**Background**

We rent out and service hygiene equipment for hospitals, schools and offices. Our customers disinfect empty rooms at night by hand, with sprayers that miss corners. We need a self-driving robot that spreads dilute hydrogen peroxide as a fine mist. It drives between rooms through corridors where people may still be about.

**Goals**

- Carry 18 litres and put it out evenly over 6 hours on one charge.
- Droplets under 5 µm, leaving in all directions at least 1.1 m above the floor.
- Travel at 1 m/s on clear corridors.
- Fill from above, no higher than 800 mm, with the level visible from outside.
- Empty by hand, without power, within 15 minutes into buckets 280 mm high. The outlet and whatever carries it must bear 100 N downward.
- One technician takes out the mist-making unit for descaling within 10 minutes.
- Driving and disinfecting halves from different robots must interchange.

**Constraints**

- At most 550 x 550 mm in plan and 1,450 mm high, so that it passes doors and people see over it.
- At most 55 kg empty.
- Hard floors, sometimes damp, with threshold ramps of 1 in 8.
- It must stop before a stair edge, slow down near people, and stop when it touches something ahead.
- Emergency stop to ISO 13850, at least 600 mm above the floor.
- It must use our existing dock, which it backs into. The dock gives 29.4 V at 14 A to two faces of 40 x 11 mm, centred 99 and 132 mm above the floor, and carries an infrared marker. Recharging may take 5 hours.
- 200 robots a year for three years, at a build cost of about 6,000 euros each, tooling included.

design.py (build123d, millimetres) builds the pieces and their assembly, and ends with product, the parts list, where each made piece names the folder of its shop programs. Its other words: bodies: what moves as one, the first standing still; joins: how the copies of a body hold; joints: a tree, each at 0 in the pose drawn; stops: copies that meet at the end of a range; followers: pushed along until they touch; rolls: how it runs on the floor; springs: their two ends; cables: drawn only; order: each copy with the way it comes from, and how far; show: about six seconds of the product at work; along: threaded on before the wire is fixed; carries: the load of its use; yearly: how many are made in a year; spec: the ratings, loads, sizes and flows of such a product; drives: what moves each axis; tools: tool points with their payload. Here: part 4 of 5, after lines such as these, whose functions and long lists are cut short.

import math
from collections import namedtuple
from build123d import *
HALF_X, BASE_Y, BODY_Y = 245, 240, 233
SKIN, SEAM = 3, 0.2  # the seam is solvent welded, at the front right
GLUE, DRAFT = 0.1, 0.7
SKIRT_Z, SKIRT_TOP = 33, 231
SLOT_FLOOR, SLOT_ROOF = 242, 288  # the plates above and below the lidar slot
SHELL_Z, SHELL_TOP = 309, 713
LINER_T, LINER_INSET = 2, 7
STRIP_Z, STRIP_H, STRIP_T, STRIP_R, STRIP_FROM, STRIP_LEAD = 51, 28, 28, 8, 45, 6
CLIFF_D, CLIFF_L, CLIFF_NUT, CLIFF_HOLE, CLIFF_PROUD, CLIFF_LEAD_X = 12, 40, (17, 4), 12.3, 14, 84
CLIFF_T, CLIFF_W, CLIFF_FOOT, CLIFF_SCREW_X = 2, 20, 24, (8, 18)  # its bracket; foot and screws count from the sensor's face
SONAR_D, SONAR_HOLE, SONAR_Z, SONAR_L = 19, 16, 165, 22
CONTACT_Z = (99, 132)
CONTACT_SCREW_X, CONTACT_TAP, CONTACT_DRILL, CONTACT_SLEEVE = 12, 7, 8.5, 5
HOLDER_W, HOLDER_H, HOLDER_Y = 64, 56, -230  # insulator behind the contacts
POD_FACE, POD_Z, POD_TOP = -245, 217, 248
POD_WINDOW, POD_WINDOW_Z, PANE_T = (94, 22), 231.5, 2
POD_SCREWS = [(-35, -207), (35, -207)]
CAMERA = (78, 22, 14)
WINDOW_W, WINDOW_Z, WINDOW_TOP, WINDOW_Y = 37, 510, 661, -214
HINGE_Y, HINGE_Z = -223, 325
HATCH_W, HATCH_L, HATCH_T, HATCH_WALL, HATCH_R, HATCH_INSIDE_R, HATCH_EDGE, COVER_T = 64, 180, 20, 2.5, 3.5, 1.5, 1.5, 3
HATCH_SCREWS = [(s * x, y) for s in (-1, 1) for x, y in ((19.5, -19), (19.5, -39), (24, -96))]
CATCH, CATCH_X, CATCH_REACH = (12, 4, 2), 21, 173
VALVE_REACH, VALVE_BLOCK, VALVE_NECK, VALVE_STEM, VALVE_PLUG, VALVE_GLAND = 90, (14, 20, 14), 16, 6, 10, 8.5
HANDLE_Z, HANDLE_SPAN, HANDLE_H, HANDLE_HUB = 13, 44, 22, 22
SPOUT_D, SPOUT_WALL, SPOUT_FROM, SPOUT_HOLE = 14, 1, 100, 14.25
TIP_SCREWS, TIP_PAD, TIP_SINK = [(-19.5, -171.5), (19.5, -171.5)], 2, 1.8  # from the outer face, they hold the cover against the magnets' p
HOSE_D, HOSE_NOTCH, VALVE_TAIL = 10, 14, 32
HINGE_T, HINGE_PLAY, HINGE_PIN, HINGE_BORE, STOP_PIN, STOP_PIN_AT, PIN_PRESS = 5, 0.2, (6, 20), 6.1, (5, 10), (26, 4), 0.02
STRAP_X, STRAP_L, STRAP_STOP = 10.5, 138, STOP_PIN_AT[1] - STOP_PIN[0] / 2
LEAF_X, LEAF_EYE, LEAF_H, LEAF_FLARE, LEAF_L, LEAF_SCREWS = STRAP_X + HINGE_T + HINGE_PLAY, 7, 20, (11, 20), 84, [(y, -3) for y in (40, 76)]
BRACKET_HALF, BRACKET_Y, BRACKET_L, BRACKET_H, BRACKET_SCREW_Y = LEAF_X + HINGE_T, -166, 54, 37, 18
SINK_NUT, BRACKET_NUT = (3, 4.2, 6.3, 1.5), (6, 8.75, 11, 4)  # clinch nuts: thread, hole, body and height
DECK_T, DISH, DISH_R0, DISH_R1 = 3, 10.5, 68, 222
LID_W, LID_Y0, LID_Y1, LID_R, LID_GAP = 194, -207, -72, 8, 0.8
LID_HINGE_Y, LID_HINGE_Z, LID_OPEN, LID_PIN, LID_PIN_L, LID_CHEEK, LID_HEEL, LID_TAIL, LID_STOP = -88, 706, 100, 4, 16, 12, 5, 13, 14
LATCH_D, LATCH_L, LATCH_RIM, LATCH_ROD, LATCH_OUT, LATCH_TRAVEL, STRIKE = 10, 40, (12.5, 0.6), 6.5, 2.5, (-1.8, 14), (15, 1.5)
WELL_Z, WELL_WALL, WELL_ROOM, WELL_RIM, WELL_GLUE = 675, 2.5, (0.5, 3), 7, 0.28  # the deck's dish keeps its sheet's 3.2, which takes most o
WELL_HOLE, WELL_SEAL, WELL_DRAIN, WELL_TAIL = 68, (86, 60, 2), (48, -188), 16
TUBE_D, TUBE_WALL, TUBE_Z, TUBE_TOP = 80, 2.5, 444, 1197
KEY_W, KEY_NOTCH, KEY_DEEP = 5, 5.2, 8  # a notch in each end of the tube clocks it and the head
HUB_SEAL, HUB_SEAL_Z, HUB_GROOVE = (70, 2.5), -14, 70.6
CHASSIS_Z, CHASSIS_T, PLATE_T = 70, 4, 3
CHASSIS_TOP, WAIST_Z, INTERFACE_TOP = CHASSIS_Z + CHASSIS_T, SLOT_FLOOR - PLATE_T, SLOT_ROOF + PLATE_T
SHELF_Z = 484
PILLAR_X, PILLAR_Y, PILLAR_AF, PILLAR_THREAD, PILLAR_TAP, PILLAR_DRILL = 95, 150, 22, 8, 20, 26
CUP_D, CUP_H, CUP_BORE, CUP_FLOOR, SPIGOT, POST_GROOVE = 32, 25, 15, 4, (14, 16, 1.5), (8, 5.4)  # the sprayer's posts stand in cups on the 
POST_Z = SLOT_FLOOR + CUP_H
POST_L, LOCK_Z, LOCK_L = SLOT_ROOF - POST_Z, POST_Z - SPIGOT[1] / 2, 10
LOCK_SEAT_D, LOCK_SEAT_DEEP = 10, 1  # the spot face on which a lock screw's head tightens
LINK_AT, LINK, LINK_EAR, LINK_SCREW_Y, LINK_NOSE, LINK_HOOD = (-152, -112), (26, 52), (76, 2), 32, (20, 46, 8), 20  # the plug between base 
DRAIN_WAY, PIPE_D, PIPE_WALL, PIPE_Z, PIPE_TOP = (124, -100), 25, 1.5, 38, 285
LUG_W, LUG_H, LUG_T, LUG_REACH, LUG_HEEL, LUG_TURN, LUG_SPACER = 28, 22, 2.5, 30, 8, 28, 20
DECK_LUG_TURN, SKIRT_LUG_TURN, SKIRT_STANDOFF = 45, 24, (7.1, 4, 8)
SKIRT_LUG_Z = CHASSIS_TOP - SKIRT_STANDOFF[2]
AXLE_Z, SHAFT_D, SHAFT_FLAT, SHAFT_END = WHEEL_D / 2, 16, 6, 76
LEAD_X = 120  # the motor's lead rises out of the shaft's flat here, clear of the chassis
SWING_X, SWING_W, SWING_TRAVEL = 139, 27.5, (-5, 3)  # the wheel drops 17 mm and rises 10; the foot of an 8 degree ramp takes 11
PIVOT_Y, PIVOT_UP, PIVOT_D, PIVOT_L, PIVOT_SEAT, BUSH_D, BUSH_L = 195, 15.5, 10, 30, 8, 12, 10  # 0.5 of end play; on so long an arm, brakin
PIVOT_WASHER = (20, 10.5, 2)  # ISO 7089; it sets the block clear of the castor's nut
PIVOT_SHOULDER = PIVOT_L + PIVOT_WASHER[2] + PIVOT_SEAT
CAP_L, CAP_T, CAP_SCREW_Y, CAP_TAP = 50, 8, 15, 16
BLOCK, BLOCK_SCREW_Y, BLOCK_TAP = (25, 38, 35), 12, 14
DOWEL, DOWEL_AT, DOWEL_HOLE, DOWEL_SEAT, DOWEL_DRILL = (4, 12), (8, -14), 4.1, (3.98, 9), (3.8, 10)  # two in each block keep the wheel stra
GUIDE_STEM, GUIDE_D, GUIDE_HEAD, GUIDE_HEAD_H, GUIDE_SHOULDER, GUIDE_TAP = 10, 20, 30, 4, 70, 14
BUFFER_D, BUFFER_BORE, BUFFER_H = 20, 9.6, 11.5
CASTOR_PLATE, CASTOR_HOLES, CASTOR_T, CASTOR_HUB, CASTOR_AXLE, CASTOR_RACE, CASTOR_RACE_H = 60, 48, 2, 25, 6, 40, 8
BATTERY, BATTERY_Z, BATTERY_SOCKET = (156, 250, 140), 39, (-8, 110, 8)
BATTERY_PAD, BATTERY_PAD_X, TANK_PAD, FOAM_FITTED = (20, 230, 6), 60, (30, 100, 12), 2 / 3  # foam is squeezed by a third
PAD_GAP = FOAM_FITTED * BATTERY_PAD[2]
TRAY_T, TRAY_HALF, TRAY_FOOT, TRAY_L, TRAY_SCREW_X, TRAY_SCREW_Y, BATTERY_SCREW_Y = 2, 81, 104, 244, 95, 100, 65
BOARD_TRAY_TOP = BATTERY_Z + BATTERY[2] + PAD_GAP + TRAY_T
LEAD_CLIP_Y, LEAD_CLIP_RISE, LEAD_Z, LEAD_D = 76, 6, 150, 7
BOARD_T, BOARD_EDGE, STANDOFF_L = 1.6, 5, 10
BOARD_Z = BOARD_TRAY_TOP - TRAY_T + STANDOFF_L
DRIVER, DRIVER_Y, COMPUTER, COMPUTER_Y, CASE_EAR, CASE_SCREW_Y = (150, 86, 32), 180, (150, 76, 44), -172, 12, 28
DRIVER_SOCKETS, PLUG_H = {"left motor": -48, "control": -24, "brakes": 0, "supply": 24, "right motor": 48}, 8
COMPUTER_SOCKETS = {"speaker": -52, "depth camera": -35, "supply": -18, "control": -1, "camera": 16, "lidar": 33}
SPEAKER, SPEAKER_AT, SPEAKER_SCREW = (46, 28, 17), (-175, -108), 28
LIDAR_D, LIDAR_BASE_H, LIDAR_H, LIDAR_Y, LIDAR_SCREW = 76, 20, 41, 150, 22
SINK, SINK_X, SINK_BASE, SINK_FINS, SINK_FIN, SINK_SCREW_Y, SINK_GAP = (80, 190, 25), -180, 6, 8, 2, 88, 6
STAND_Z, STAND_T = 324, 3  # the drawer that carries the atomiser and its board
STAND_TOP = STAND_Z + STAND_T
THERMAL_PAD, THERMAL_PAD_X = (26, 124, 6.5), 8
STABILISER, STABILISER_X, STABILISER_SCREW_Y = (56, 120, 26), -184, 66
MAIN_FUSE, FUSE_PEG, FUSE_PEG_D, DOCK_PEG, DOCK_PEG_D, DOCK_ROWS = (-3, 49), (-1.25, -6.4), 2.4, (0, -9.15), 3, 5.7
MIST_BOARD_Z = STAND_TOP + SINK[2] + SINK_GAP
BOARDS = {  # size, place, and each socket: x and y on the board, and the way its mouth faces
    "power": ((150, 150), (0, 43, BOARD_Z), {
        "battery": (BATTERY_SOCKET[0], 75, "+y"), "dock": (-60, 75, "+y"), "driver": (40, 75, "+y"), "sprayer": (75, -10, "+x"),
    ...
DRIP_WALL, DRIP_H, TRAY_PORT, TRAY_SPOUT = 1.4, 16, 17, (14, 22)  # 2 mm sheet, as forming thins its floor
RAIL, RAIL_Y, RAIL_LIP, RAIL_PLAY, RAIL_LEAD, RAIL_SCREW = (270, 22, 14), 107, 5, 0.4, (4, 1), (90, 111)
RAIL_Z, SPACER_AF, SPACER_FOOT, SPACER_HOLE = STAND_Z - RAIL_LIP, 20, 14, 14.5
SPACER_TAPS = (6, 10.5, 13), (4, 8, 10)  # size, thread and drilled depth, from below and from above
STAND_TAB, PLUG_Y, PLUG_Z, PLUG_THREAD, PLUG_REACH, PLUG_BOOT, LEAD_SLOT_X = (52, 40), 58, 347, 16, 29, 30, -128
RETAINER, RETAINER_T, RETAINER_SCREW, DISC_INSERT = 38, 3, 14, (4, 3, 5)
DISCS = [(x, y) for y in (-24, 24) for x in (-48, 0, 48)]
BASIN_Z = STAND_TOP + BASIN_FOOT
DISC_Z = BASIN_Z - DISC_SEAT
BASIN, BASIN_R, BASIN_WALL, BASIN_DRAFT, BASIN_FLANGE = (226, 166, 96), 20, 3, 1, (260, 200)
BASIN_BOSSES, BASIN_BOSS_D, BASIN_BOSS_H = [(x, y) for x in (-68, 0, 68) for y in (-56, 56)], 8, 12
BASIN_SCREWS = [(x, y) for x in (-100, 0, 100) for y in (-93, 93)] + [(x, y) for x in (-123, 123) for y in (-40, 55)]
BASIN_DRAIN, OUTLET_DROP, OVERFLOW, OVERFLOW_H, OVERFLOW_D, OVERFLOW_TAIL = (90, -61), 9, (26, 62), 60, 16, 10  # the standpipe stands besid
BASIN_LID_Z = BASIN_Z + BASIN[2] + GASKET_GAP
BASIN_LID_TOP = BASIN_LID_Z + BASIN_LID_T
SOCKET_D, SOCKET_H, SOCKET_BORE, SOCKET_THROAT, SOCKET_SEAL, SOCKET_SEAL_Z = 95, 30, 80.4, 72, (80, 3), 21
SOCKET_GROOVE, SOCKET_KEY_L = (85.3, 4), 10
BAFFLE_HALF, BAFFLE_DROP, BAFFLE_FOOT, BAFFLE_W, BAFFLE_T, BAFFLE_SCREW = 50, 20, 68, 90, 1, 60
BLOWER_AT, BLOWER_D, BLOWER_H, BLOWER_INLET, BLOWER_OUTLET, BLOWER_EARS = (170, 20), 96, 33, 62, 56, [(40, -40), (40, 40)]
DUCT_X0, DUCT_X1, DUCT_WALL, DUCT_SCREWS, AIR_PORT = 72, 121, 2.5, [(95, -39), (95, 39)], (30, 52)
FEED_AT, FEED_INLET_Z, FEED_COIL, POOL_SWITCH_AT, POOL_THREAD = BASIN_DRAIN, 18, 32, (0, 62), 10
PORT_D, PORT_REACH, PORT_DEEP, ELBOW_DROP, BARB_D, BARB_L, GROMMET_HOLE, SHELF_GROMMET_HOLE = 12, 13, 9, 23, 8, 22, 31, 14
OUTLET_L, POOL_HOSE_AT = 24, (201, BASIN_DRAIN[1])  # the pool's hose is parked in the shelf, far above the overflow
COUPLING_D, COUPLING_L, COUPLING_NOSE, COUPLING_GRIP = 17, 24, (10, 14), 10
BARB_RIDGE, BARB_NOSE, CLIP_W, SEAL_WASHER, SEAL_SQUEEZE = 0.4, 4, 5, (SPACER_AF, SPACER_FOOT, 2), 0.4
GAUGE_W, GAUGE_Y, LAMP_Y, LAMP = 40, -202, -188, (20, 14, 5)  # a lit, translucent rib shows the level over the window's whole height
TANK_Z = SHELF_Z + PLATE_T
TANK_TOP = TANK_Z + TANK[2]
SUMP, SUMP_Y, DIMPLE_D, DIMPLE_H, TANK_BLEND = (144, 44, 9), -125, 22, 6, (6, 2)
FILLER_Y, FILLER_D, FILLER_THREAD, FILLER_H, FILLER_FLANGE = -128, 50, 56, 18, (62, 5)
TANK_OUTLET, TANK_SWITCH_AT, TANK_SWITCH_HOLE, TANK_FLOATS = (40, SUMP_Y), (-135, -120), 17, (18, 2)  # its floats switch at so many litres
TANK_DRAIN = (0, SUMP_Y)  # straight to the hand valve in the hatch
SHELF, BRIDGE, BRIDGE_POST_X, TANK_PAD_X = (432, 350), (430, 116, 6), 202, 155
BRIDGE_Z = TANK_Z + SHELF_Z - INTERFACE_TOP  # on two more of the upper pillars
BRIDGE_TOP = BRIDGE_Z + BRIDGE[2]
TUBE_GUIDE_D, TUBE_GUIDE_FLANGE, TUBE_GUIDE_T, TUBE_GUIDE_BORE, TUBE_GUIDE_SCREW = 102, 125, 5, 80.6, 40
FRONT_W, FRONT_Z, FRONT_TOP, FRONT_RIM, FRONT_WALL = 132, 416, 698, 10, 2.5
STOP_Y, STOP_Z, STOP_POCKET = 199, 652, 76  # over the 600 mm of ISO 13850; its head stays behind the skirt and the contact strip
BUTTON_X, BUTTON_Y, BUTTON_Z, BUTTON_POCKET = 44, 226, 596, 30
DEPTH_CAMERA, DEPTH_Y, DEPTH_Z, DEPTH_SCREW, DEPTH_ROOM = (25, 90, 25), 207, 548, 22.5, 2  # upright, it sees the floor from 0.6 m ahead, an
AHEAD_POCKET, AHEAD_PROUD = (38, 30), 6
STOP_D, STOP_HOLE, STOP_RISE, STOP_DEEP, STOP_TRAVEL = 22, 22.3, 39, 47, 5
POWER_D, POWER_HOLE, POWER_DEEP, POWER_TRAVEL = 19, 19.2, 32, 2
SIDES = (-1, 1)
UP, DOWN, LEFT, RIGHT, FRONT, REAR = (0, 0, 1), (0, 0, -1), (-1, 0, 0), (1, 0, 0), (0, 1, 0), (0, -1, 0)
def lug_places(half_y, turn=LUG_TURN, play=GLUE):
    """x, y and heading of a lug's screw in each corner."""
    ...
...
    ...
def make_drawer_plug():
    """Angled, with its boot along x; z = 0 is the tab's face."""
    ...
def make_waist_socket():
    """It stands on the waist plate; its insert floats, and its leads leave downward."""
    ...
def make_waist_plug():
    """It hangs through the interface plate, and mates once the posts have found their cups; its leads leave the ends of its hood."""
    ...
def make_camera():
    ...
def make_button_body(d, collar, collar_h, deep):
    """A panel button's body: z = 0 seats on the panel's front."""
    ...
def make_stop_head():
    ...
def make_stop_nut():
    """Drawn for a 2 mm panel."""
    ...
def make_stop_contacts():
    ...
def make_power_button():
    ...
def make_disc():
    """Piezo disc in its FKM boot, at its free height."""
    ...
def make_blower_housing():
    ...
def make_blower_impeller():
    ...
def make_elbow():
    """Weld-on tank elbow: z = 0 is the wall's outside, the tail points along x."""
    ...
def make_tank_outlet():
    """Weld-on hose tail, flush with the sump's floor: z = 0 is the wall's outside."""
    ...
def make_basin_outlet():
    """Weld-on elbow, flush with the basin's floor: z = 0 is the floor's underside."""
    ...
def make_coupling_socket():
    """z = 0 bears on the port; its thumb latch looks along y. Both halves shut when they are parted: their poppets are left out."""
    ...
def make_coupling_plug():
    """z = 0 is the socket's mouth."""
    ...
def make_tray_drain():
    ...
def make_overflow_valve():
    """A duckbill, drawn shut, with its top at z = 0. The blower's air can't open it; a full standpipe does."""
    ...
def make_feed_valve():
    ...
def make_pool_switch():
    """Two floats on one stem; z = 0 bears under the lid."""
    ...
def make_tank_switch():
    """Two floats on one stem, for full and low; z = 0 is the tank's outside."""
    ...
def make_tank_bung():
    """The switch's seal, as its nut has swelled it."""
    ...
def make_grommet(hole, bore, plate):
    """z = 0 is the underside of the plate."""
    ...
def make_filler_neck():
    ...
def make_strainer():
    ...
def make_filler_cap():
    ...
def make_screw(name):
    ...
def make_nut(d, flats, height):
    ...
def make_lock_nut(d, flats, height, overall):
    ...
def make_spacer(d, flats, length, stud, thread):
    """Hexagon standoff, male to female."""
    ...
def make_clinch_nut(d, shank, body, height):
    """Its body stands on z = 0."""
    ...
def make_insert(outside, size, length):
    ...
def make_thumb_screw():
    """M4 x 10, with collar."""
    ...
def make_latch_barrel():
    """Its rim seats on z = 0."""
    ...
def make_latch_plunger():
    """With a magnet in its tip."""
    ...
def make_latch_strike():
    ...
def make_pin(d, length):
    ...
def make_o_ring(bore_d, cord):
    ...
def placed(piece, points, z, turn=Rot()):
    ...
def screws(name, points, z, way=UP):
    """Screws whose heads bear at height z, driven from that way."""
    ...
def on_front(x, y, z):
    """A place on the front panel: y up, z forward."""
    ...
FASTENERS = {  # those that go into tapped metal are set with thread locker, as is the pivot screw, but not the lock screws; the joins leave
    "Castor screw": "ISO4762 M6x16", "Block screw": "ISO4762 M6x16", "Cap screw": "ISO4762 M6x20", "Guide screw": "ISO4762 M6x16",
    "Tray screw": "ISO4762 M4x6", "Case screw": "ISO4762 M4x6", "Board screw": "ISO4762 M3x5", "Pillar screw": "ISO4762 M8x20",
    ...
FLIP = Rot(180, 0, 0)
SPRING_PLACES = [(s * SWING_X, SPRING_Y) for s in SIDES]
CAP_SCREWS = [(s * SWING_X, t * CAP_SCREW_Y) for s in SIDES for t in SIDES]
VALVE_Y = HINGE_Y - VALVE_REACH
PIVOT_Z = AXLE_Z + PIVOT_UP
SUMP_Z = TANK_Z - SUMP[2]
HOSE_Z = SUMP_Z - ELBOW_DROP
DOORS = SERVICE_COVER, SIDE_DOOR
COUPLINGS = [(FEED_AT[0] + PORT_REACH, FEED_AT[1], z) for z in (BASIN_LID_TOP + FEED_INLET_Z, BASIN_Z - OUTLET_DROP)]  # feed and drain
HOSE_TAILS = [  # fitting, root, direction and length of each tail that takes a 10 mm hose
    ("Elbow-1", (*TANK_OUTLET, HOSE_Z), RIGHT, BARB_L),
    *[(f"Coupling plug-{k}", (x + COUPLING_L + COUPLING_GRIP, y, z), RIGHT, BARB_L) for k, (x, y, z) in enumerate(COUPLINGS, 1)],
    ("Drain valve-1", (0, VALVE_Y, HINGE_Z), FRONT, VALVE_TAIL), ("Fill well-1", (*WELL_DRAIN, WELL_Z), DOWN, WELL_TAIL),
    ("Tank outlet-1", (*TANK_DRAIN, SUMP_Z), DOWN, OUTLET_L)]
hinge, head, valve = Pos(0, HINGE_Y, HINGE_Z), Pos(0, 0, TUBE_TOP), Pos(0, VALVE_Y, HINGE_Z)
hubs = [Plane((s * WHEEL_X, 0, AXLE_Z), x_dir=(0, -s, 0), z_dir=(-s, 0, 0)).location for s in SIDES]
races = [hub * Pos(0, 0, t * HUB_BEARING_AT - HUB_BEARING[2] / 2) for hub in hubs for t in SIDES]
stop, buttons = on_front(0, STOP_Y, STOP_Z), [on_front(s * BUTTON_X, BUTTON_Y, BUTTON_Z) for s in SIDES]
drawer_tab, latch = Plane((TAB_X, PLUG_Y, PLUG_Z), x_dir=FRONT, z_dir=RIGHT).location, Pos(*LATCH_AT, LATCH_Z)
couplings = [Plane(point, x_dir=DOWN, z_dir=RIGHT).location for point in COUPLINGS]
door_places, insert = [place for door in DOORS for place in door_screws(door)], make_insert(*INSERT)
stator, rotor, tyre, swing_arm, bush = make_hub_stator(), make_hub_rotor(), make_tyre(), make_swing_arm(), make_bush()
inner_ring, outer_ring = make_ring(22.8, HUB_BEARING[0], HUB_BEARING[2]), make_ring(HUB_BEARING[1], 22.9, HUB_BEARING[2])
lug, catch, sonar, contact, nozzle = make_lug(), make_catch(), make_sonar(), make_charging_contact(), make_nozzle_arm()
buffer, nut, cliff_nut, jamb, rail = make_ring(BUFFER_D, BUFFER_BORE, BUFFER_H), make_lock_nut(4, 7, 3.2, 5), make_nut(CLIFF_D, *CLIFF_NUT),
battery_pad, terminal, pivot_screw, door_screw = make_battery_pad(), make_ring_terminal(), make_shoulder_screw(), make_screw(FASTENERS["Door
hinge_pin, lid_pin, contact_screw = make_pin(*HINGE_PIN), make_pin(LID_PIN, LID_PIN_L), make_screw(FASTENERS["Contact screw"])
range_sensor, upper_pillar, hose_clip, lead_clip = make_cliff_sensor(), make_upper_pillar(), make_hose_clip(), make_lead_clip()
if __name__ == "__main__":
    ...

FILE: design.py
    pivot_block, battery_pads = make_pivot_block(), [(s * BATTERY_PAD_X, 0) for s in SIDES]
    button_body, button, button_nut = make_button_body(POWER_D, 22, 2, POWER_DEEP), make_power_button(), make_nut(POWER_D, 22, 3)
    strap, leaf, stop_pin, cup, cliff_bracket = make_hatch_strap(), make_hinge_leaf(), make_pin(*STOP_PIN), make_post_cup(), make_cliff_bracket()
    lock_screw, leaf_screw, edgewise = make_screw(FASTENERS["Lock screw"]), make_screw(FASTENERS["Leaf screw"]), hinge * Plane.YZ.location
    sensor_seats = [*[(place * Pos(0, 0, -CLIFF_PROUD), CLIFF_T) for place in cliff_places()], *[(place, FRONT_WALL) for place in ahead_places()]]
    assembly = Compound(children=[
        Pos(0, 0, CHASSIS_Z) * make_chassis(),  # Chassis-1
        Pos(*DRAIN_WAY, CHASSIS_Z) * make_grommet(GROMMET_HOLE, PIPE_D - 0.8, CHASSIS_T),  # Grommet-1
        *placed(make_castor_plate(), CASTORS, CHASSIS_Z),  # Castor plate
        *placed(make_castor_fork(), CASTORS, CHASSIS_Z, Rot(0, 0, 90)),  # Castor fork
        *placed(make_castor_wheel(), CASTORS, CHASSIS_Z, Rot(0, 0, 90)),  # Castor wheel
        *screws("Castor screw", CASTOR_SCREWS, CHASSIS_Z - CASTOR_T, DOWN),  # Castor screw
        *placed(make_lock_nut(6, 10, 5.2, 7), CASTOR_SCREWS, CHASSIS_TOP),  # Castor nut
        *placed(make_ring(*SKIRT_STANDOFF), SKIRT_LUGS, CHASSIS_TOP, FLIP),  # Skirt standoff
        *[Pos(s * BLOCK_X, PIVOT_Y, CHASSIS_TOP) * Rot(0, 0, 90 - 90 * s) * pivot_block for s in SIDES],  # Pivot block
        *screws("Block screw", BLOCK_SCREWS, CHASSIS_Z, DOWN),  # Block screw
        *placed(make_pin(*DOWEL), DOWELS, CHASSIS_Z),  # Dowel
        *placed(swing_arm, [(s * SWING_X, 0) for s in SIDES], AXLE_Z),  # Swing arm
        *[facing((s * SWING_X + t * SWING_W / 2, PIVOT_Y, PIVOT_Z), (t, 0, 0)) * bush for s in SIDES for t in SIDES],  # Pivot bush
        *[facing((s * (BLOCK_X + BLOCK[0] / 2), PIVOT_Y, PIVOT_Z), (s, 0, 0)) * make_ring(*PIVOT_WASHER) for s in SIDES],  # Pivot washer
        *[facing((s * (SWING_X + PIVOT_L / 2 - PIVOT_SHOULDER), PIVOT_Y, PIVOT_Z), (s, 0, 0)) * pivot_screw for s in SIDES],  # Pivot screw
        *[hub * stator for hub in hubs],  # Hub motor stator
        *[hub * rotor for hub in hubs],  # Hub motor rotor
        *[hub * tyre for hub in hubs],  # Tyre
        *[race * inner_ring for race in races],  # Hub bearing inner ring
        *[race * outer_ring for race in races],  # Hub bearing outer ring
        *placed(make_axle_cap(), [(s * SWING_X, 0) for s in SIDES], AXLE_Z + SHAFT_FLAT),  # Axle cap
        *screws("Cap screw", CAP_SCREWS, AXLE_Z + SHAFT_FLAT + CAP_T),  # Cap screw
        *placed(buffer, SPRING_PLACES, CHASSIS_TOP),  # Buffer
        *placed(buffer, SPRING_PLACES, CHASSIS_TOP + GUIDE_SHOULDER - BUFFER_H),  # Buffer
        *placed(make_spring(), SPRING_PLACES, SPRING_SEAT),  # Spring
        *placed(make_spring_guide(), SPRING_PLACES, CHASSIS_TOP),  # Spring guide
        *screws("Guide screw", SPRING_PLACES, CHASSIS_Z, DOWN),  # Guide screw
        Pos(0, 0, CHASSIS_Z) * make_battery_tray(),  # Battery tray-1
        *placed(battery_pad, battery_pads, BATTERY_Z - PAD_GAP),  # Battery pad
        Pos(0, 0, BATTERY_Z) * make_battery(),  # Battery-1
        *placed(battery_pad, battery_pads, BOARD_TRAY_TOP - TRAY_T, FLIP),  # Battery pad
        Pos(0, 0, CHASSIS_TOP) * make_board_tray(),  # Board tray-1
        *[Pos(s * TRAY_HALF, LEAD_CLIP_Y, LEAD_Z) * Rot(0, 90 * s, 0) * lead_clip for s in SIDES],  # Lead clip
        *screws("Tray screw", TRAY_SCREWS, CHASSIS_TOP + TRAY_T),  # Tray screw
        *screws("Tray screw", BATTERY_SCREWS, CHASSIS_Z - TRAY_T, DOWN),  # Tray screw
        *placed(make_ring(4.2, 3, STANDOFF_L), board_screws("power", "control"), BOARD_TRAY_TOP - TRAY_T),  # Standoff
        Pos(BOARDS["power"][1]) * make_power_board(),  # Power board-1
        Pos(BOARDS["control"][1]) * make_control_board(),  # Control board-1
        *screws("Board screw", board_screws("power", "control"), BOARD_Z + BOARD_T),  # Board screw
        Pos(0, DRIVER_Y, CHASSIS_TOP) * make_case(DRIVER, DRIVER_SOCKETS),  # Wheel driver-1
        Pos(0, COMPUTER_Y, CHASSIS_TOP) * make_computer(),  # Computer-1
        Pos(*SPEAKER_AT, CHASSIS_TOP) * make_speaker(),  # Speaker-1
        *screws("Case screw", CASE_SCREWS + SPEAKER_SCREWS, CHASSIS_TOP + 2),  # Case screw
        *[Pos(x, y, CHASSIS_Z) * Rot(0, 0, 180 * (x < 0)) * cliff_bracket for x, y in CLIFFS],  # Cliff bracket
        *screws("Cliff screw", CLIFF_SCREWS, CHASSIS_Z - CLIFF_T, DOWN),  # Cliff screw
        *[place * FLIP * range_sensor for place in cliff_places()],  # Cliff sensor
        *[place * Pos(0, 0, AHEAD_PROUD) * FLIP * range_sensor for place in ahead_places()],  # Range sensor
        *[seat * cliff_nut for seat, _ in sensor_seats],  # Cliff sensor nut
        *[seat * Pos(0, 0, -wall) * FLIP * cliff_nut for seat, wall in sensor_seats],  # Cliff sensor nut
        *placed(make_lower_pillar(), PILLARS, CHASSIS_TOP),  # Lower pillar
        *screws("Pillar screw", PILLARS, CHASSIS_Z, DOWN),  # Pillar screw
        Pos(0, 0, SKIRT_Z) * make_skirt(),  # Skirt-1
        *[Pos(x, y, SKIRT_LUG_Z) * Rot(0, 0, turn) * FLIP * lug for x, y, turn in SKIRT_LUGS],  # Lug
        *screws("Skirt screw", SKIRT_LUGS, SKIRT_LUG_Z - LUG_T, DOWN),  # Skirt screw
        make_contact_holder(),  # Contact holder-1
        *[rear(CONTACT_BACK).location * Pos(0, z) * contact for z in CONTACT_Z],  # Charging contact
        *[facing((-CONTACT_SCREW_X, CONTACT_BACK, z), FRONT) * make_ring(CONTACT_SLEEVE, 3.2, HOLDER_Y - CONTACT_BACK) for z in CONTACT_Z],  # Contact sleeve
        *[Plane((-CONTACT_SCREW_X, HOLDER_Y, z), x_dir=LEFT, z_dir=FRONT).location * terminal for z in CONTACT_Z],  # Ring terminal
        *[facing((s * CONTACT_SCREW_X, HOLDER_Y + 0.8 * (s < 0), z), FRONT) * contact_screw for z in CONTACT_Z for s in SIDES],  # Contact screw
        *[facing((0, s * BASE_Y, SONAR_Z), (0, s, 0)) * sonar for s in SIDES],  # Sonar
        make_contact_strip(),  # Contact strip-1
        make_service_cover(),  # Service cover-1
        make_side_door(),  # Side door-1
        *[place * jamb for door in DOORS for place in jamb_places(door)],  # Jamb
        *[place * Pos(0, 0, -SKIN - GLUE) * insert for place in door_places],  # Door insert
        *[place * door_screw for place in door_places],  # Door screw
        Pos(0, 0, WAIST_Z) * make_waist_plate(),  # Waist plate-1
        Pos(0, LIDAR_Y, SLOT_FLOOR) * make_lidar_base(),  # Lidar base-1
        Pos(0, LIDAR_Y, SLOT_FLOOR) * make_lidar_rotor(),  # Lidar rotor-1
        *screws("Lidar screw", LIDAR_SCREWS, WAIST_Z, DOWN),  # Lidar screw
        *[Pos(x, y, SLOT_FLOOR) * Rot(0, 0, 180 * (y < 0)) * cup for x, y in PILLARS],  # Post cup
        *screws("Cup screw", PILLARS, SLOT_FLOOR + CUP_FLOOR),  # Cup screw
        *placed(make_waist_post(), PILLARS, POST_Z),  # Waist post
        *[facing((x, y, LOCK_Z), (0, y, 0)) * Pos(0, 0, CUP_D / 2 - LOCK_SEAT_DEEP) * lock_screw for x, y in PILLARS],  # Lock screw
        Pos(*LINK_AT, SLOT_FLOOR) * make_waist_socket(),  # Waist socket-1
        Pos(*LINK_AT, INTERFACE_TOP) * make_waist_plug(),  # Waist plug-1
        Pos(*DRAIN_WAY, WAIST_Z) * make_grommet(GROMMET_HOLE, PIPE_D - 0.8, PLATE_T),  # Waist grommet-1
        Pos(*DRAIN_WAY, PIPE_Z) * make_downpipe(),  # Downpipe-1
        Pos(0, 0, SLOT_FLOOR) * FLIP * make_lower_trim(),  # Lower trim-1
        Pos(0, 0, SLOT_FLOOR) * make_slot_floor(),  # Slot floor-1
        *screws("Floor screw", LINER_SCREWS, SLOT_FLOOR + LINER_T),  # Floor screw
        make_pod(),  # Pod-1
        Pos(0, POD_FACE + PANE_T + CAMERA[1] / 2, POD_WINDOW_Z) * make_camera(),  # Docking camera-1
        rear(POD_FACE + PANE_T).location * Pos(0, POD_WINDOW_Z) * make_pod_window(),  # Pod window-1
        *screws("Pod screw", POD_SCREWS, SLOT_FLOOR + LINER_T),  # Pod screw
        Pos(0, 0, SLOT_ROOF - LINER_T) * make_slot_roof(),  # Slot roof-1
        Pos(0, 0, SLOT_ROOF) * make_upper_trim(),  # Upper trim-1
        Pos(0, 0, SLOT_ROOF) * make_interface_plate(),  # Interface plate-1
        *placed(make_nut(4, 7, LUG_SPACER), lug_places(BODY_Y), INTERFACE_TOP),  # Shell spacer
        *screws("Roof screw", lug_places(BODY_Y), SLOT_ROOF - LINER_T, DOWN),  # Roof screw
        *placed(upper_pillar, PILLARS, INTERFACE_TOP),  # Upper pillar
        Pos(0, 0, INTERFACE_TOP) * make_drip_tray(),  # Drip tray-1
        Pos(*DRAIN_WAY, INTERFACE_TOP) * make_tray_drain(),  # Tray drain-1
        *[facing(root, way) * Pos(0, 0, length - BARB_NOSE) * hose_clip for _, root, way, length in HOSE_TAILS],  # Hose clip
        *placed(make_ring(*SEAL_WASHER), RAIL_SCREWS + THUMB_SCREWS, INTERFACE_TOP + DRIP_WALL),  # Drip washer
        *placed(make_rail_spacer(), RAIL_SCREWS, INTERFACE_TOP),  # Rail spacer
        *placed(make_drawer_spacer(), THUMB_SCREWS, INTERFACE_TOP),  # Drawer spacer
        *screws("Plate screw", RAIL_SCREWS + THUMB_SCREWS, SLOT_ROOF, DOWN),  # Plate screw
        *[Pos(0, s * RAIL_Y, RAIL_Z) * Rot(0, 0, 90 - 90 * s) * rail for s in SIDES],  # Rail
        *screws("Rail screw", RAIL_SCREWS, RAIL_Z + RAIL[2]),  # Rail screw
        Pos(STABILISER_X, 0, INTERFACE_TOP) * make_stabiliser(),  # Stabiliser-1
        *screws("Case screw", STABILISER_SCREWS, INTERFACE_TOP + 2),  # Case screw
        *[screw for z in (SLOT_FLOOR, INTERFACE_TOP) for screw in screws("Case screw", LINK_SCREWS, z + LINK_EAR[1])],  # Case screw
        Pos(SINK_X, 0, STAND_TOP) * make_heat_sink(),  # Heat sink-1
        *screws("Sink screw", SINK_SCREWS, STAND_TOP + SINK[2]),  # Sink screw
        *placed(make_clinch_nut(*SINK_NUT), SINK_SCREWS, STAND_Z, FLIP),  # Sink nut
        *placed(make_spacer(3, 5.5, SINK_GAP, SINK_BASE, 4.5), board_screws("mist"), STAND_TOP + SINK[2]),  # Board spacer
        Pos(SINK_X + THERMAL_PAD_X, 0, STAND_TOP + SINK[2]) * make_pad(*THERMAL_PAD),  # Thermal pad-1
        Pos(BOARDS["mist"][1]) * make_mist_board(),  # Mist board-1
        *screws("Board screw", board_screws("mist"), MIST_BOARD_Z + BOARD_T),  # Board screw
        Pos(0, 0, BASIN_Z) * make_basin(),  # Basin-1
        Pos(*OVERFLOW, BASIN_Z - 0.5) * make_overflow_valve(),  # Overflow valve-1
        *placed(make_disc(), DISCS, DISC_Z),  # Piezo disc
        *placed(make_insert(*DISC_INSERT), RETAINER_SCREWS, DISC_Z, FLIP),  # Disc insert
        *placed(make_disc_retainer(), DISCS, DISC_Z - RETAINER_T),  # Disc retainer
        *screws("Disc screw", RETAINER_SCREWS, DISC_Z - RETAINER_T, DOWN),  # Disc screw
        Pos(*BASIN_DRAIN, BASIN_Z) * make_basin_outlet(),  # Basin outlet-1
        Pos(0, 0, STAND_Z) * make_basin_stand(),  # Basin stand-1
        *screws("Foot screw", BASIN_BOSSES, STAND_Z, DOWN),  # Foot screw
        *placed(make_thumb_screw(), THUMB_SCREWS, STAND_TOP),  # Thumb screw
        drawer_tab * make_drawer_socket(),  # Drawer socket-1
        drawer_tab * Pos(0, 0, -STAND_T) * FLIP * make_nut(PLUG_THREAD, 19, 3),  # Drawer socket nut-1
        drawer_tab * make_drawer_plug(),  # Drawer plug-1
        *[place * make_coupling_socket() for place in couplings],  # Coupling socket
        *[place * Pos(0, 0, COUPLING_L) * make_coupling_plug() for place in couplings],  # Coupling plug
        Pos(0, 0, BASIN_Z + BASIN[2]) * make_basin_gasket(),  # Basin gasket-1
        Pos(0, 0, BASIN_LID_Z) * make_basin_lid(),  # Basin lid-1
        Pos(0, 0, BASIN_LID_TOP) * make_tube_socket(),  # Tube socket-1
        facing((0, SOCKET_D / 2, TUBE_Z + KEY_DEEP / 2), REAR) * make_pin(KEY_W, SOCKET_KEY_L),  # Socket key-1
        Pos(0, 0, BASIN_LID_TOP + SOCKET_SEAL_Z) * make_o_ring(*SOCKET_SEAL),  # Tube seal-1
        Pos(0, 0, BASIN_LID_Z) * make_baffle(),  # Baffle-1
        Pos(*BLOWER_AT, BASIN_LID_TOP) * make_blower_housing(),  # Blower housing-1
        Pos(*BLOWER_AT, BASIN_LID_TOP) * make_blower_impeller(),  # Blower impeller-1
        Pos(0, 0, BASIN_LID_TOP) * make_air_duct(),  # Air duct-1
        Pos(*FEED_AT, BASIN_LID_TOP) * make_feed_valve(),  # Feed valve-1
        Pos(*FEED_AT, BASIN_LID_Z) * FLIP * make_nut(PORT_D, 18, 6),  # Panel nut-1
        Pos(*POOL_SWITCH_AT, BASIN_LID_Z) * make_pool_switch(),  # Pool switch-1
        Pos(*POOL_SWITCH_AT, BASIN_LID_TOP) * make_nut(POOL_THREAD, 16, 5),  # Pool switch nut-1
        *screws("Lid screw", BAFFLE_SCREWS, BASIN_LID_Z - BAFFLE_T, DOWN),  # Lid screw
        *screws("Lid screw", BLOWER_SCREWS + DUCT_SCREWS, BASIN_LID_TOP + BASIN_WALL),  # Lid screw
        *screws("Basin screw", BASIN_SCREWS, BASIN_Z + BASIN[2] - BASIN_WALL, DOWN),  # Basin screw
        *placed(nut, BAFFLE_SCREWS, BASIN_LID_TOP),  # Lid nut
        *placed(nut, BLOWER_SCREWS + DUCT_SCREWS, BASIN_LID_Z, FLIP),  # Lid nut
        *placed(nut, BASIN_SCREWS, BASIN_LID_TOP),  # Lid nut
        Pos(0, 0, SHELL_Z) * make_shell(),  # Shell-1
        *[Pos(x, y, INTERFACE_TOP + LUG_SPACER) * Rot(0, 0, turn) * lug for x, y, turn in lug_places(BODY_Y)],  # Lug
        *screws("Shell screw", lug_places(BODY_Y), INTERFACE_TOP + LUG_SPACER + LUG_T),  # Shell screw

        make_rear_panel(),  # Rear panel-1
        rear(WINDOW_Y + PANE_T).location * Pos(0, (WINDOW_Z + WINDOW_TOP) / 2) * make_level_pane(),  # Level pane-1
        *[rear(HINGE_Y + HATCH_T / 2 + CATCH[2]).location * Pos(s * CATCH_X, HINGE_Z + CATCH_REACH) * catch for s in SIDES],  # Hatch magnet
        *[hinge * Pos(s * CATCH_X, -CATCH_REACH, HATCH_T / 2 - CATCH[2]) * catch for s in SIDES],  # Hatch magnet
        hinge * make_hatch(),  # Hatch-1
        *[edgewise * Pos(0, 0, s * (STRAP_X + HINGE_T / 2) - HINGE_T / 2) * strap for s in SIDES],  # Hatch strap
        *[edgewise * Pos(0, 0, s * (LEAF_X + HINGE_T / 2) - HINGE_T / 2) * leaf for s in SIDES],  # Hinge leaf
        *[hinge * facing((s * STRAP_X, 0, 0), (s, 0, 0)) * hinge_pin for s in SIDES],  # Hatch pin
        *[hinge * facing((s * BRACKET_HALF, *STOP_PIN_AT), (-s, 0, 0)) * stop_pin for s in SIDES],  # Stop pin
        Pos(0, BRACKET_Y, INTERFACE_TOP) * make_hinge_bracket(),  # Hinge bracket-1
        *[hinge * facing((s * (BRACKET_HALF + PLATE_T), *p), (s, 0, 0)) * leaf_screw for s in SIDES for p in LEAF_SCREWS],  # Leaf screw
        *screws("Bracket screw", BRACKET_SCREWS, SLOT_ROOF, DOWN),  # Bracket screw
        *placed(make_clinch_nut(*BRACKET_NUT), BRACKET_SCREWS, INTERFACE_TOP + PLATE_T),  # Bracket nut
        hinge * Pos(0, 0, HATCH_T / 2 - COVER_T) * make_hatch_cover(),  # Hatch cover-1
        *screws("Cover screw", [(x, HINGE_Y + y) for x, y in HATCH_SCREWS], HINGE_Z + HATCH_T / 2 - 1.7),  # Cover screw
        *screws("Cover screw", [(x, HINGE_Y + y) for x, y in TIP_SCREWS], HINGE_Z - HATCH_T / 2 + TIP_SINK, DOWN),  # Cover screw
        valve * make_drain_valve(),  # Drain valve-1
        valve * make_drain_plug(),  # Drain valve plug-1
        valve * Pos(0, 0, HATCH_T / 2) * make_nut(VALVE_NECK, 22, HANDLE_Z - HATCH_T / 2 - 0.4),  # Drain valve nut-1
        valve * Pos(0, 0, HANDLE_Z) * make_drain_handle(),  # Drain handle-1
        *screws("Handle screw", [(0, VALVE_Y)], HINGE_Z + HANDLE_Z + 9),  # Handle screw
        hinge * facing((0, -SPOUT_FROM, 0), REAR) * make_spout(),  # Spout-1
        make_front_panel(),  # Front panel-1
        stop * make_button_body(STOP_D, 29.5, 11, 13),  # Stop button body-1
        stop * make_stop_head(),  # Stop button head-1
        stop * Pos(0, 0, 2 - FRONT_WALL) * make_stop_nut(),  # Stop button nut-1
        stop * make_stop_contacts(),  # Stop button contacts-1
        buttons[0] * button_body,  # Power switch body-1
        buttons[0] * button,  # Power switch button-1
        buttons[0] * Pos(0, 0, -FRONT_WALL) * FLIP * button_nut,  # Power switch nut-1
        buttons[1] * button_body,  # Brake release body-1
        buttons[1] * button,  # Brake release button-1
        buttons[1] * Pos(0, 0, -FRONT_WALL) * FLIP * button_nut,  # Brake release nut-1
        on_front(0, DEPTH_Y, DEPTH_Z) * make_depth_camera(),  # Depth camera-1
        *[facing((0, DEPTH_Y - FRONT_WALL, DEPTH_Z + s * DEPTH_SCREW), REAR) * make_screw(FASTENERS["Camera screw"]) for s in SIDES],  # Camera screw
        Pos(0, 0, SHELF_Z) * make_shelf(),  # Shelf-1
        Pos(0, LAMP_Y, SHELF_Z) * make_lamp(),  # Gauge lamp-1
        *placed(make_grommet(SHELF_GROMMET_HOLE, HOSE_D, PLATE_T), [WELL_DRAIN, POOL_HOSE_AT], SHELF_Z),  # Shelf grommet
        *placed(upper_pillar, BRIDGE_POSTS, TANK_Z),  # Upper pillar
        *screws("Shelf screw", PILLARS, TANK_Z),  # Shelf screw
        *screws("Shelf screw", BRIDGE_POSTS, SHELF_Z, DOWN),  # Shelf screw
        Pos(0, 0, TANK_Z) * make_tank(),  # Tank-1
        Pos(*TANK_OUTLET, SUMP_Z) * make_elbow(),  # Elbow-1
        Pos(*TANK_DRAIN, SUMP_Z) * make_tank_outlet(),  # Tank outlet-1
        Pos(*TANK_SWITCH_AT, TANK_TOP) * make_tank_switch(),  # Tank switch-1
        Pos(*TANK_SWITCH_AT, TANK_TOP) * make_tank_bung(),  # Tank switch bung-1
        Pos(0, FILLER_Y, TANK_TOP) * make_filler_neck(),  # Filler neck-1
        Pos(0, FILLER_Y, TANK_TOP + FILLER_H) * make_strainer(),  # Strainer-1
        Pos(0, FILLER_Y, TANK_TOP + FILLER_H + 1) * make_filler_cap(),  # Filler cap-1
        *placed(make_tank_pad(), [(s * TANK_PAD_X, 0) for s in SIDES], BRIDGE_Z, FLIP),  # Tank pad
        Pos(0, 0, BRIDGE_Z) * make_tank_bridge(),  # Tank bridge-1
        *screws("Shelf screw", BRIDGE_POSTS, BRIDGE_TOP),  # Shelf screw
        Pos(0, 0, BRIDGE_TOP) * make_tube_guide(),  # Tube guide-1
        *screws("Flange screw", TUBE_GUIDE_SCREWS, BRIDGE_TOP + TUBE_GUIDE_T),  # Flange screw
        make_deck(),  # Deck-1
        *[Pos(x, y, SHELL_TOP) * Rot(0, 0, turn) * FLIP * lug for x, y, turn in lug_places(BODY_Y, DECK_LUG_TURN, 0.3)],  # Lug
        make_fill_well(),  # Fill well-1
        Pos(0, FILLER_Y, WELL_Z) * FLIP * make_well_seal(),  # Well seal-1
        make_fill_lid(),  # Fill lid-1
        *[facing((s * (LID_W / 2 - LID_CHEEK), LID_HINGE_Y, LID_HINGE_Z), (s, 0, 0)) * lid_pin for s in SIDES],  # Lid pin
        latch * make_latch_barrel(),  # Lid latch barrel-1
        latch * make_latch_plunger(),  # Lid latch plunger-1
        latch * Pos(0, 0, LATCH_OUT) * make_latch_strike(),  # Lid latch strike-1
        Pos(0, 0, DECK_SEAT + DECK_T) * make_collar(),  # Collar-1
        Pos(0, 0, TUBE_Z) * make_mist_tube(),  # Mist tube-1
        head * make_head_hub(),  # Head hub-1
        head * Pos(0, 0, HUB_SEAL_Z) * make_o_ring(*HUB_SEAL),  # Head seal-1
        *[head * place * nozzle for place in arm_places()],  # Nozzle arm
    ])


# ======== Product

WHITE, WHITE_PAINT, DECK_GREY, TRIM_GREY, BLACK = "#f4f4f4 plastic", "#f4f4f4 paint", "#8c8d8f", "#b6b6b6", "black plastic"
STEEL, ALLOY, SHEET_ALLOY = "mild steel S235", "aluminium 6061-T6", "aluminium 5052-H32"
HUB_MOTOR = "6.5 inch brushless hub motor 24 V 150 W, 5 N m, with 6 N m spring-applied brake, Hall sensors, 4096-count encoder, two sealed 6003 bearings, solid tyre"
CASTOR = "swivel castor, top plate 60 x 60, 50 x 20 rubber, 40 kg"
LIDAR = "360 degree lidar, 25 m, 5 V 3 W, with brushless motor"
BLOWER = "centrifugal blower 97 x 33 with brushless motor, 24 V 10 W, 50 m3/h"
DRAIN_VALVE = "mini ball valve, PP with PTFE seats, 8 mm tail, panel neck"
STOP_BUTTON = "emergency stop button 22 mm, 40 mm head, twist release, 2 NC"
TANK_SWITCH = "top-entry double reed float switch with FKM bung, PP, 50 V 0.5 A"
POWER_SWITCH = "latching push switch 19 mm, 36 V 5 A"
BRAKE_RELEASE = "momentary push button 19 mm, 36 V 5 A"
LID_LATCH = "push-to-open latch 10 x 40 with magnet tip and self-adhesive strike, 14 mm travel"
COUPLING = "quick coupling with thumb latch, both halves valved, PP and FKM, M12 x 1.5 to 8 mm tail"
DRAWER_PLUG = "M12 power connector, L-coded, 4 poles 16 A, IP67: panel socket and angled plug"
WAIST_PLUG = "blind-mate drawer connector with floating insert, 2 poles 20 A, 24 poles 5 A and a shielded USB way, 60 V"


def made(name, material, finish, **more):
    return {name: {"folder": name.lower().replace(" ", "_"), "material": material, "finish": finish, **more}}


def bought(name, what, material, finish, grams, **more):
    return {name: {"bought": what, "material": material, "finish": finish, "grams": grams, **more}}


def thread(male, d, pitch, z0, z1, x=0, y=0):
    return {"male": male, "d": d, "pitch": pitch, "from": [x, y, z0], "to": [x, y, z1]}


def pillar_threads(length):
    return [thread(False, PILLAR_THREAD, 1.25, 0, PILLAR_TAP), thread(False, PILLAR_THREAD, 1.25, length, length - PILLAR_TAP)]


def spacer_threads(length):
    (lower, lower_l, _), (upper, upper_l, _) = SPACER_TAPS
    return [thread(False, lower, 1, 0, lower_l), thread(False, upper, 0.7, length, length - upper_l)]


def panel_button(name, what):
    steel = what, "stainless steel", "stainless steel"
    return {**bought(f"{name} body", *steel, 16, threads=[thread(True, POWER_D, 1, -POWER_DEEP, -0.5)]), **bought(f"{name} button", *steel, 3),
            **bought(f"{name} nut", *steel, 3, threads=[thread(False, POWER_D, 1, 0, 3)])}


def coupling_port(z):
    return {"male": False, "d": PORT_D, "pitch": 1.5, "from": [PORT_REACH, 0, z], "to": [PORT_REACH - PORT_DEEP, 0, z]}


def some(name, first, last=None):
    """Copies first to last; with one number, copies 1 to it."""
    return [f"{name}-{k}" for k in (range(first, last + 1) if last else range(1, first + 1))]


def put(copies, way=UP, travel=60, **more):
    return {"put": [copies] if isinstance(copies, str) else copies, "from": way, "travel": travel, **more}


def first(copy):
    return {"put": [copy]}


def way_out(place):
    return [round(v, 4) for v in place.z_axis.direction]


def clips(*numbers):
    return [put(f"Hose clip-{k}", HOSE_TAILS[k - 1][2], BARB_NOSE + CLIP_W + 0.5) for k in numbers]


def hub_motor(k):
    return [f"Hub motor stator-{k}", *some("Hub bearing inner ring", 2 * k - 1, 2 * k)], [f"Hub motor rotor-{k}", f"Tyre-{k}", *some("Hub bearing outer ring", 2 * k - 1, 2 * k)]


def socket(board, name):
    """Where a cable meets a board's socket."""
    _, (x0, y0, z0), sockets = BOARDS[board]
    x, y, mouth = sockets[name]
    return (x0 + x, y0 + y, z0 + BOARD_T + (2 if mouth == "+z" else 4))


def over(point, z):
    return point[0], point[1], z


def cable(d, finish, *points, ends=("frame", "frame")):
    """A cable along straight runs between the points, each corner rounded to 3.2 diameters."""
    path = [Vector(p) for p in points]
    ways = [(b - a).normalized() for a, b in zip(path, path[1:])]
    marks = [(path[0], ways[0])]
    for corner, before, after in zip(path[1:], ways, ways[1:]):
        lead = 3.2 * d * math.tan(math.radians(before.get_angle(after)) / 2)
        marks += [(corner - before * lead, before), (corner + after * lead, after)] if lead else [(corner, after)]
    marks.append((path[-1], ways[-1]))
    bodies = [ends[0], *["frame"] * (len(marks) - 2), ends[1]]
    return {"d": d, "finish": finish, "through": [[body, [round(v, 1) for v in p], [round(v, 3) for v in way]] for body, (p, way) in zip(bodies, marks)]}


def driver_socket(name):
    return DRIVER_SOCKETS[name], DRIVER_Y - DRIVER[1] / 4, CHASSIS_TOP + DRIVER[2] + PLUG_H


def computer_socket(name):
    return COMPUTER_SOCKETS[name], COMPUTER_Y - COMPUTER[1] / 4, CHASSIS_TOP + COMPUTER[2] + PLUG_H


def rise(point, z):
    """Straight up out of a socket."""
    return point, over(point, z)


def drop(point, z):
    """Straight down into a socket."""
    return over(point, z), point


def under_link(dy, z):
    """Up into the waist socket, that far from its middle."""
    return drop((LINK_AT[0], LINK_AT[1] + dy, SLOT_FLOOR), z)


def from_link(end, dx, dz, run):
    """Straight out of the front or the rear end of the waist plug's hood."""
    return [(LINK_AT[0] + dx, LINK_AT[1] + end * (LINK[1] / 2 + along), INTERFACE_TOP + dz) for along in (0, run)]


def sensor_lead(face):
    """Straight out of a distance sensor's back."""
    return [tuple((face * Pos(0, 0, -CLIFF_L - along)).position) for along in (0, 6)]


def wiring():
    wire, red, hose = "black rubber", "red rubber", "#dfe6e8 plastic"
    side_z, floor_z, bend_x = socket("power", "battery")[2], INTERFACE_TOP + 4, COUPLINGS[0][0] + COUPLING_L + COUPLING_GRIP + BARB_L + 36
    pack, dock, sprayer = (BATTERY_SOCKET[0], BATTERY[1] / 2 - BATTERY_SOCKET[2], BATTERY_Z + BATTERY_SOCKET[1]), socket("power", "dock"), socket("power", "sprayer")
    boot_x, boot_y, stop_foot = TAB_X + PLUG_REACH, PLUG_Y + PLUG_BOOT, STOP_Z - 19
    feed, drain = [(x + COUPLING_L + COUPLING_GRIP + 10, y, z) for x, y, z in COUPLINGS]
    stabiliser = [(STABILISER_X + 24, s * STABILISER[1] / 2, INTERFACE_TOP + 12) for s in SIDES]
    base = [
        cable(7, red, pack, (pack[0], 150, pack[2]), (pack[0], 150, side_z), socket("power", "battery")),
        *[cable(3, colour, over(dock, side_z + d), (dock[0], 132, side_z + d), (-118, 132, side_z + d), (-118, -196, 183 + d), (x, -220, 183 + d),
                (x, HOLDER_Y + 2.5, 160), (x, HOLDER_Y + 2.5, z), (-CONTACT_SCREW_X - 16, HOLDER_Y + 2.5, z)) for z, x, d, colour in zip(CONTACT_Z, (-50, -42), (0, DOCK_ROWS), (wire, red))],
        cable(7, red, socket("power", "driver"), (40, driver_socket("supply")[1], side_z), *drop(driver_socket("supply"), 150)),
        *[cable(LEAD_D, wire, (s * LEAD_X, 0, AXLE_Z + 3), (s * LEAD_X, 0, LEAD_Z), *[(s * (TRAY_HALF + LEAD_CLIP_RISE), y, LEAD_Z) for y in (45, 128)],
                *drop(driver_socket(f"{side} motor"), LEAD_Z), ends=(f"{side} arm", "frame")) for _, s, side in WHEELS],
        cable(4, red, *rise(socket("power", "brakes"), 222), (66, 140, 222), (10, 178, 190), *drop(driver_socket("brakes"), 160)),
        cable(3, wire, *rise(socket("power", "control"), 210), *drop(socket("control", "power"), 210)),
        cable(4, wire, *rise(socket("control", "driver"), 226), (-28, 135, 226), *drop(driver_socket("control"), 200)),
        cable(4, red, *rise(socket("power", "computer"), 212), (-100, -10, 212), (-100, -118, 180), (-66, -132, 168), (-66, -166, 150), *drop(computer_socket("supply"), 150)),
        cable(4, wire, *rise(socket("control", "computer"), 212), (8, -150, 212), *drop(computer_socket("control"), 170)),
        cable(4, wire, *rise((0, LIDAR_Y, SLOT_FLOOR), 228), (10, 112, 231), (40, -122, 231), *drop(computer_socket("lidar"), 200)),
        cable(4, wire, (0, POD_FACE + PANE_T + CAMERA[1], POD_WINDOW_Z), (0, -180, POD_WINDOW_Z), (20, -176, 190), *drop(computer_socket("camera"), 160)),
        cable(3, wire, *rise(computer_socket("speaker"), 138), (-130, -180, 138), *drop((*SPEAKER_AT, CHASSIS_TOP + SPEAKER[2]), 125)),
        cable(3, wire, (0, SONAR_L - BASE_Y, SONAR_Z), (0, -206, SONAR_Z), (44, -212, 200), (46, -150, 210), *drop(socket("control", "rear sonar"), 210)),
        cable(3, wire, (0, BASE_Y - SONAR_L, SONAR_Z), (0, 200, SONAR_Z), (-70, 205, 140), (-70, 190, 215), (-48, 120, 226), *drop(socket("control", "front sonar"), 226)),  # slack for the cover
        *[cable(3, wire, *(lead := sensor_lead(cliff_places()[2 * k - 1])), over(lead[1], 208), (s * 126, 185, 208), (s * 126, socket("control", f"{side} cliff")[1], 208),
                *drop(socket("control", f"{side} cliff"), 208)) for k, s, side in WHEELS],
        *[cable(3, wire, *(lead := sensor_lead(cliff_places()[2 * k - 2])), over(lead[1], 150), (s * 76, -185, 208), (s * 76, socket("control", f"{side} rear cliff")[1], 208),
                *drop(socket("control", f"{side} rear cliff"), 208)) for k, s, side in WHEELS],
        cable(3, wire, (0, BASE_Y, STRIP_Z), (0, 229, STRIP_Z), (0, 229, 80), (70, 228, 80), (70, 228, 120), (72, 195, 150), (72, 195, 214), (116, 175, 214),
              (116, socket("control", "strip")[1], 214), *drop(socket("control", "strip"), 214))]
    to_waist = [
        cable(6, red, sprayer, (100, sprayer[1], side_z), (100, LINK_AT[1] - 13, side_z), *under_link(-13, side_z)),
        cable(5, wire, *rise(socket("power", "buttons"), 221), (-66, -40, 221), *under_link(18, 221)),
        cable(4, wire, *rise(computer_socket("depth camera"), 220), (-72, LINK_AT[1] - 20, 220), *under_link(-20, 220)),
        *[cable(d, wire, *rise(socket("control", name), z), *under_link(dy, z))
          for name, d, dy, z in (("sprayer", 4, -6, 213), ("tank", 3, -1, 218), ("lamp", 3, 4, 223), ("look-ahead", 3, 10, 213))]]
    from_waist = [
        cable(6, red, from_link(1, stabiliser[0][0] - LINK_AT[0], 12, 0)[0], stabiliser[0]),
        cable(4, wire, *from_link(1, 10, 10, 10), (-140, -30, floor_z), (-140, 120, floor_z),
              (-120, 185, PLUG_Z), (boot_x - 55, 185, PLUG_Z), (boot_x + 3.5, 135, PLUG_Z), (boot_x + 3.5, boot_y, PLUG_Z)),
        cable(5, wire, *from_link(1, 5, 10, 10), (-146, -30, floor_z), (-146, 125, floor_z), (-124, 194, 360), (0, 194, 380), (0, STOP_Y - 37, 440), (0, STOP_Y - 37, stop_foot)),
        cable(4, wire, *from_link(1, 0, 10, 10), (-152, -30, floor_z), (-152, 130, floor_z), (-130, 200, 370), (-12, 205, 392), (0, 188, 450), (0, 188, DEPTH_Z), (0, DEPTH_Y, DEPTH_Z)),
        *[cable(3, wire, *from_link(1, dx, 16, 205), (LINK_AT[0] + dx, 160, z), (-100, 180, z), (x, 172, z), (x, 172, 477), *sensor_lead(seat * Pos(0, 0, AHEAD_PROUD))[::-1])
          for seat, dx, x, z in zip(ahead_places(), (2, 8), (-33, 33), (410, 400))],
        cable(3, wire, *from_link(-1, 0, 12, 20), (TANK_SWITCH_AT[0], -186, 400), (TANK_SWITCH_AT[0], -186, TANK_TOP + 24), *drop((*TANK_SWITCH_AT, TANK_TOP + 10), TANK_TOP + 24)),
        cable(3, wire, *from_link(-1, 7, 12, 20), (-110, LAMP_Y, 380), (-37, LAMP_Y, 460), (-37, LAMP_Y, SHELF_Z - LAMP[2] / 2), (-LAMP[0] / 2, LAMP_Y, SHELF_Z - LAMP[2] / 2))]
    body = [
        cable(6, red, stabiliser[1], (stabiliser[1][0], 105, stabiliser[1][2]), (-160, 135, 350), (-110, 174, 360), (boot_x - 60, 174, PLUG_Z), (boot_x - 2.5, 128, PLUG_Z), (boot_x - 2.5, boot_y, PLUG_Z)),
        *[cable(3, wire, (s * 8, STOP_Y - 32, stop_foot), (s * 8, STOP_Y - 32, 615), (s * 12, 183, BUTTON_Z), (s * BUTTON_X, 183, BUTTON_Z), (s * BUTTON_X, BUTTON_Y - POWER_DEEP, BUTTON_Z)) for s in SIDES]]
    drawer = [
        *[cable(d, colour, (TAB_X - 14, PLUG_Y, PLUG_Z + dz), (135, PLUG_Y, PLUG_Z + dz), (135, 90, PLUG_Z + dz), (-110, 90, 381 + dz), *drop(socket("mist", name), 381 + dz))
          for name, d, colour, dz in (("supply", 5, red, -2.5), ("signal", 3, wire, 4))],
        cable(3, wire, *rise(socket("mist", "valve"), HOSE_Z), (-150, FEED_AT[1], HOSE_Z), (FEED_AT[0] - PORT_REACH - FEED_COIL, FEED_AT[1], HOSE_Z)),
        cable(3, wire, *rise(socket("mist", "pool"), 462), *drop((*POOL_SWITCH_AT, BASIN_LID_TOP + 8), 462)),
        cable(3, wire, *rise(socket("mist", "blower"), HOSE_Z), (-150, 88, HOSE_Z), (BLOWER_AT[0], 88, HOSE_Z), (BLOWER_AT[0], BLOWER_AT[1] + BLOWER_D / 2, HOSE_Z)),
        *[cable(2.5, wire, (plug := socket("mist", f"disc {k}")), (LEAD_SLOT_X, *plug[1:]), (LEAD_SLOT_X, plug[1], z), *drop((*DISCS[disc], DISC_Z + 2), z))
          for k, disc, z in zip(range(1, 7), (2, 1, 0, 3, 4, 5), (312, 315.5, 319, 319, 315.5, 312))]]
    hoses = [  # silicone, 10 x 7
        cable(HOSE_D, hose, (TANK_OUTLET[0] + 10, SUMP_Y, HOSE_Z), (bend_x, SUMP_Y, HOSE_Z), (bend_x, *feed[1:]), feed),
        cable(HOSE_D, hose, *rise((*TANK_DRAIN, SUMP_Z - 8), HINGE_Z), (0, -190, HINGE_Z), (0, VALVE_Y + 16, HINGE_Z), ends=("frame", "hatch")),
        cable(HOSE_D, hose, drain, *drop((*POOL_HOSE_AT, TANK_Z + 30), drain[2])),
        cable(HOSE_D, hose, (*WELL_DRAIN, WELL_Z - 2), (*WELL_DRAIN, INTERFACE_TOP + DRIP_H / 2))]
    return base + to_waist + from_waist + body + drawer + hoses
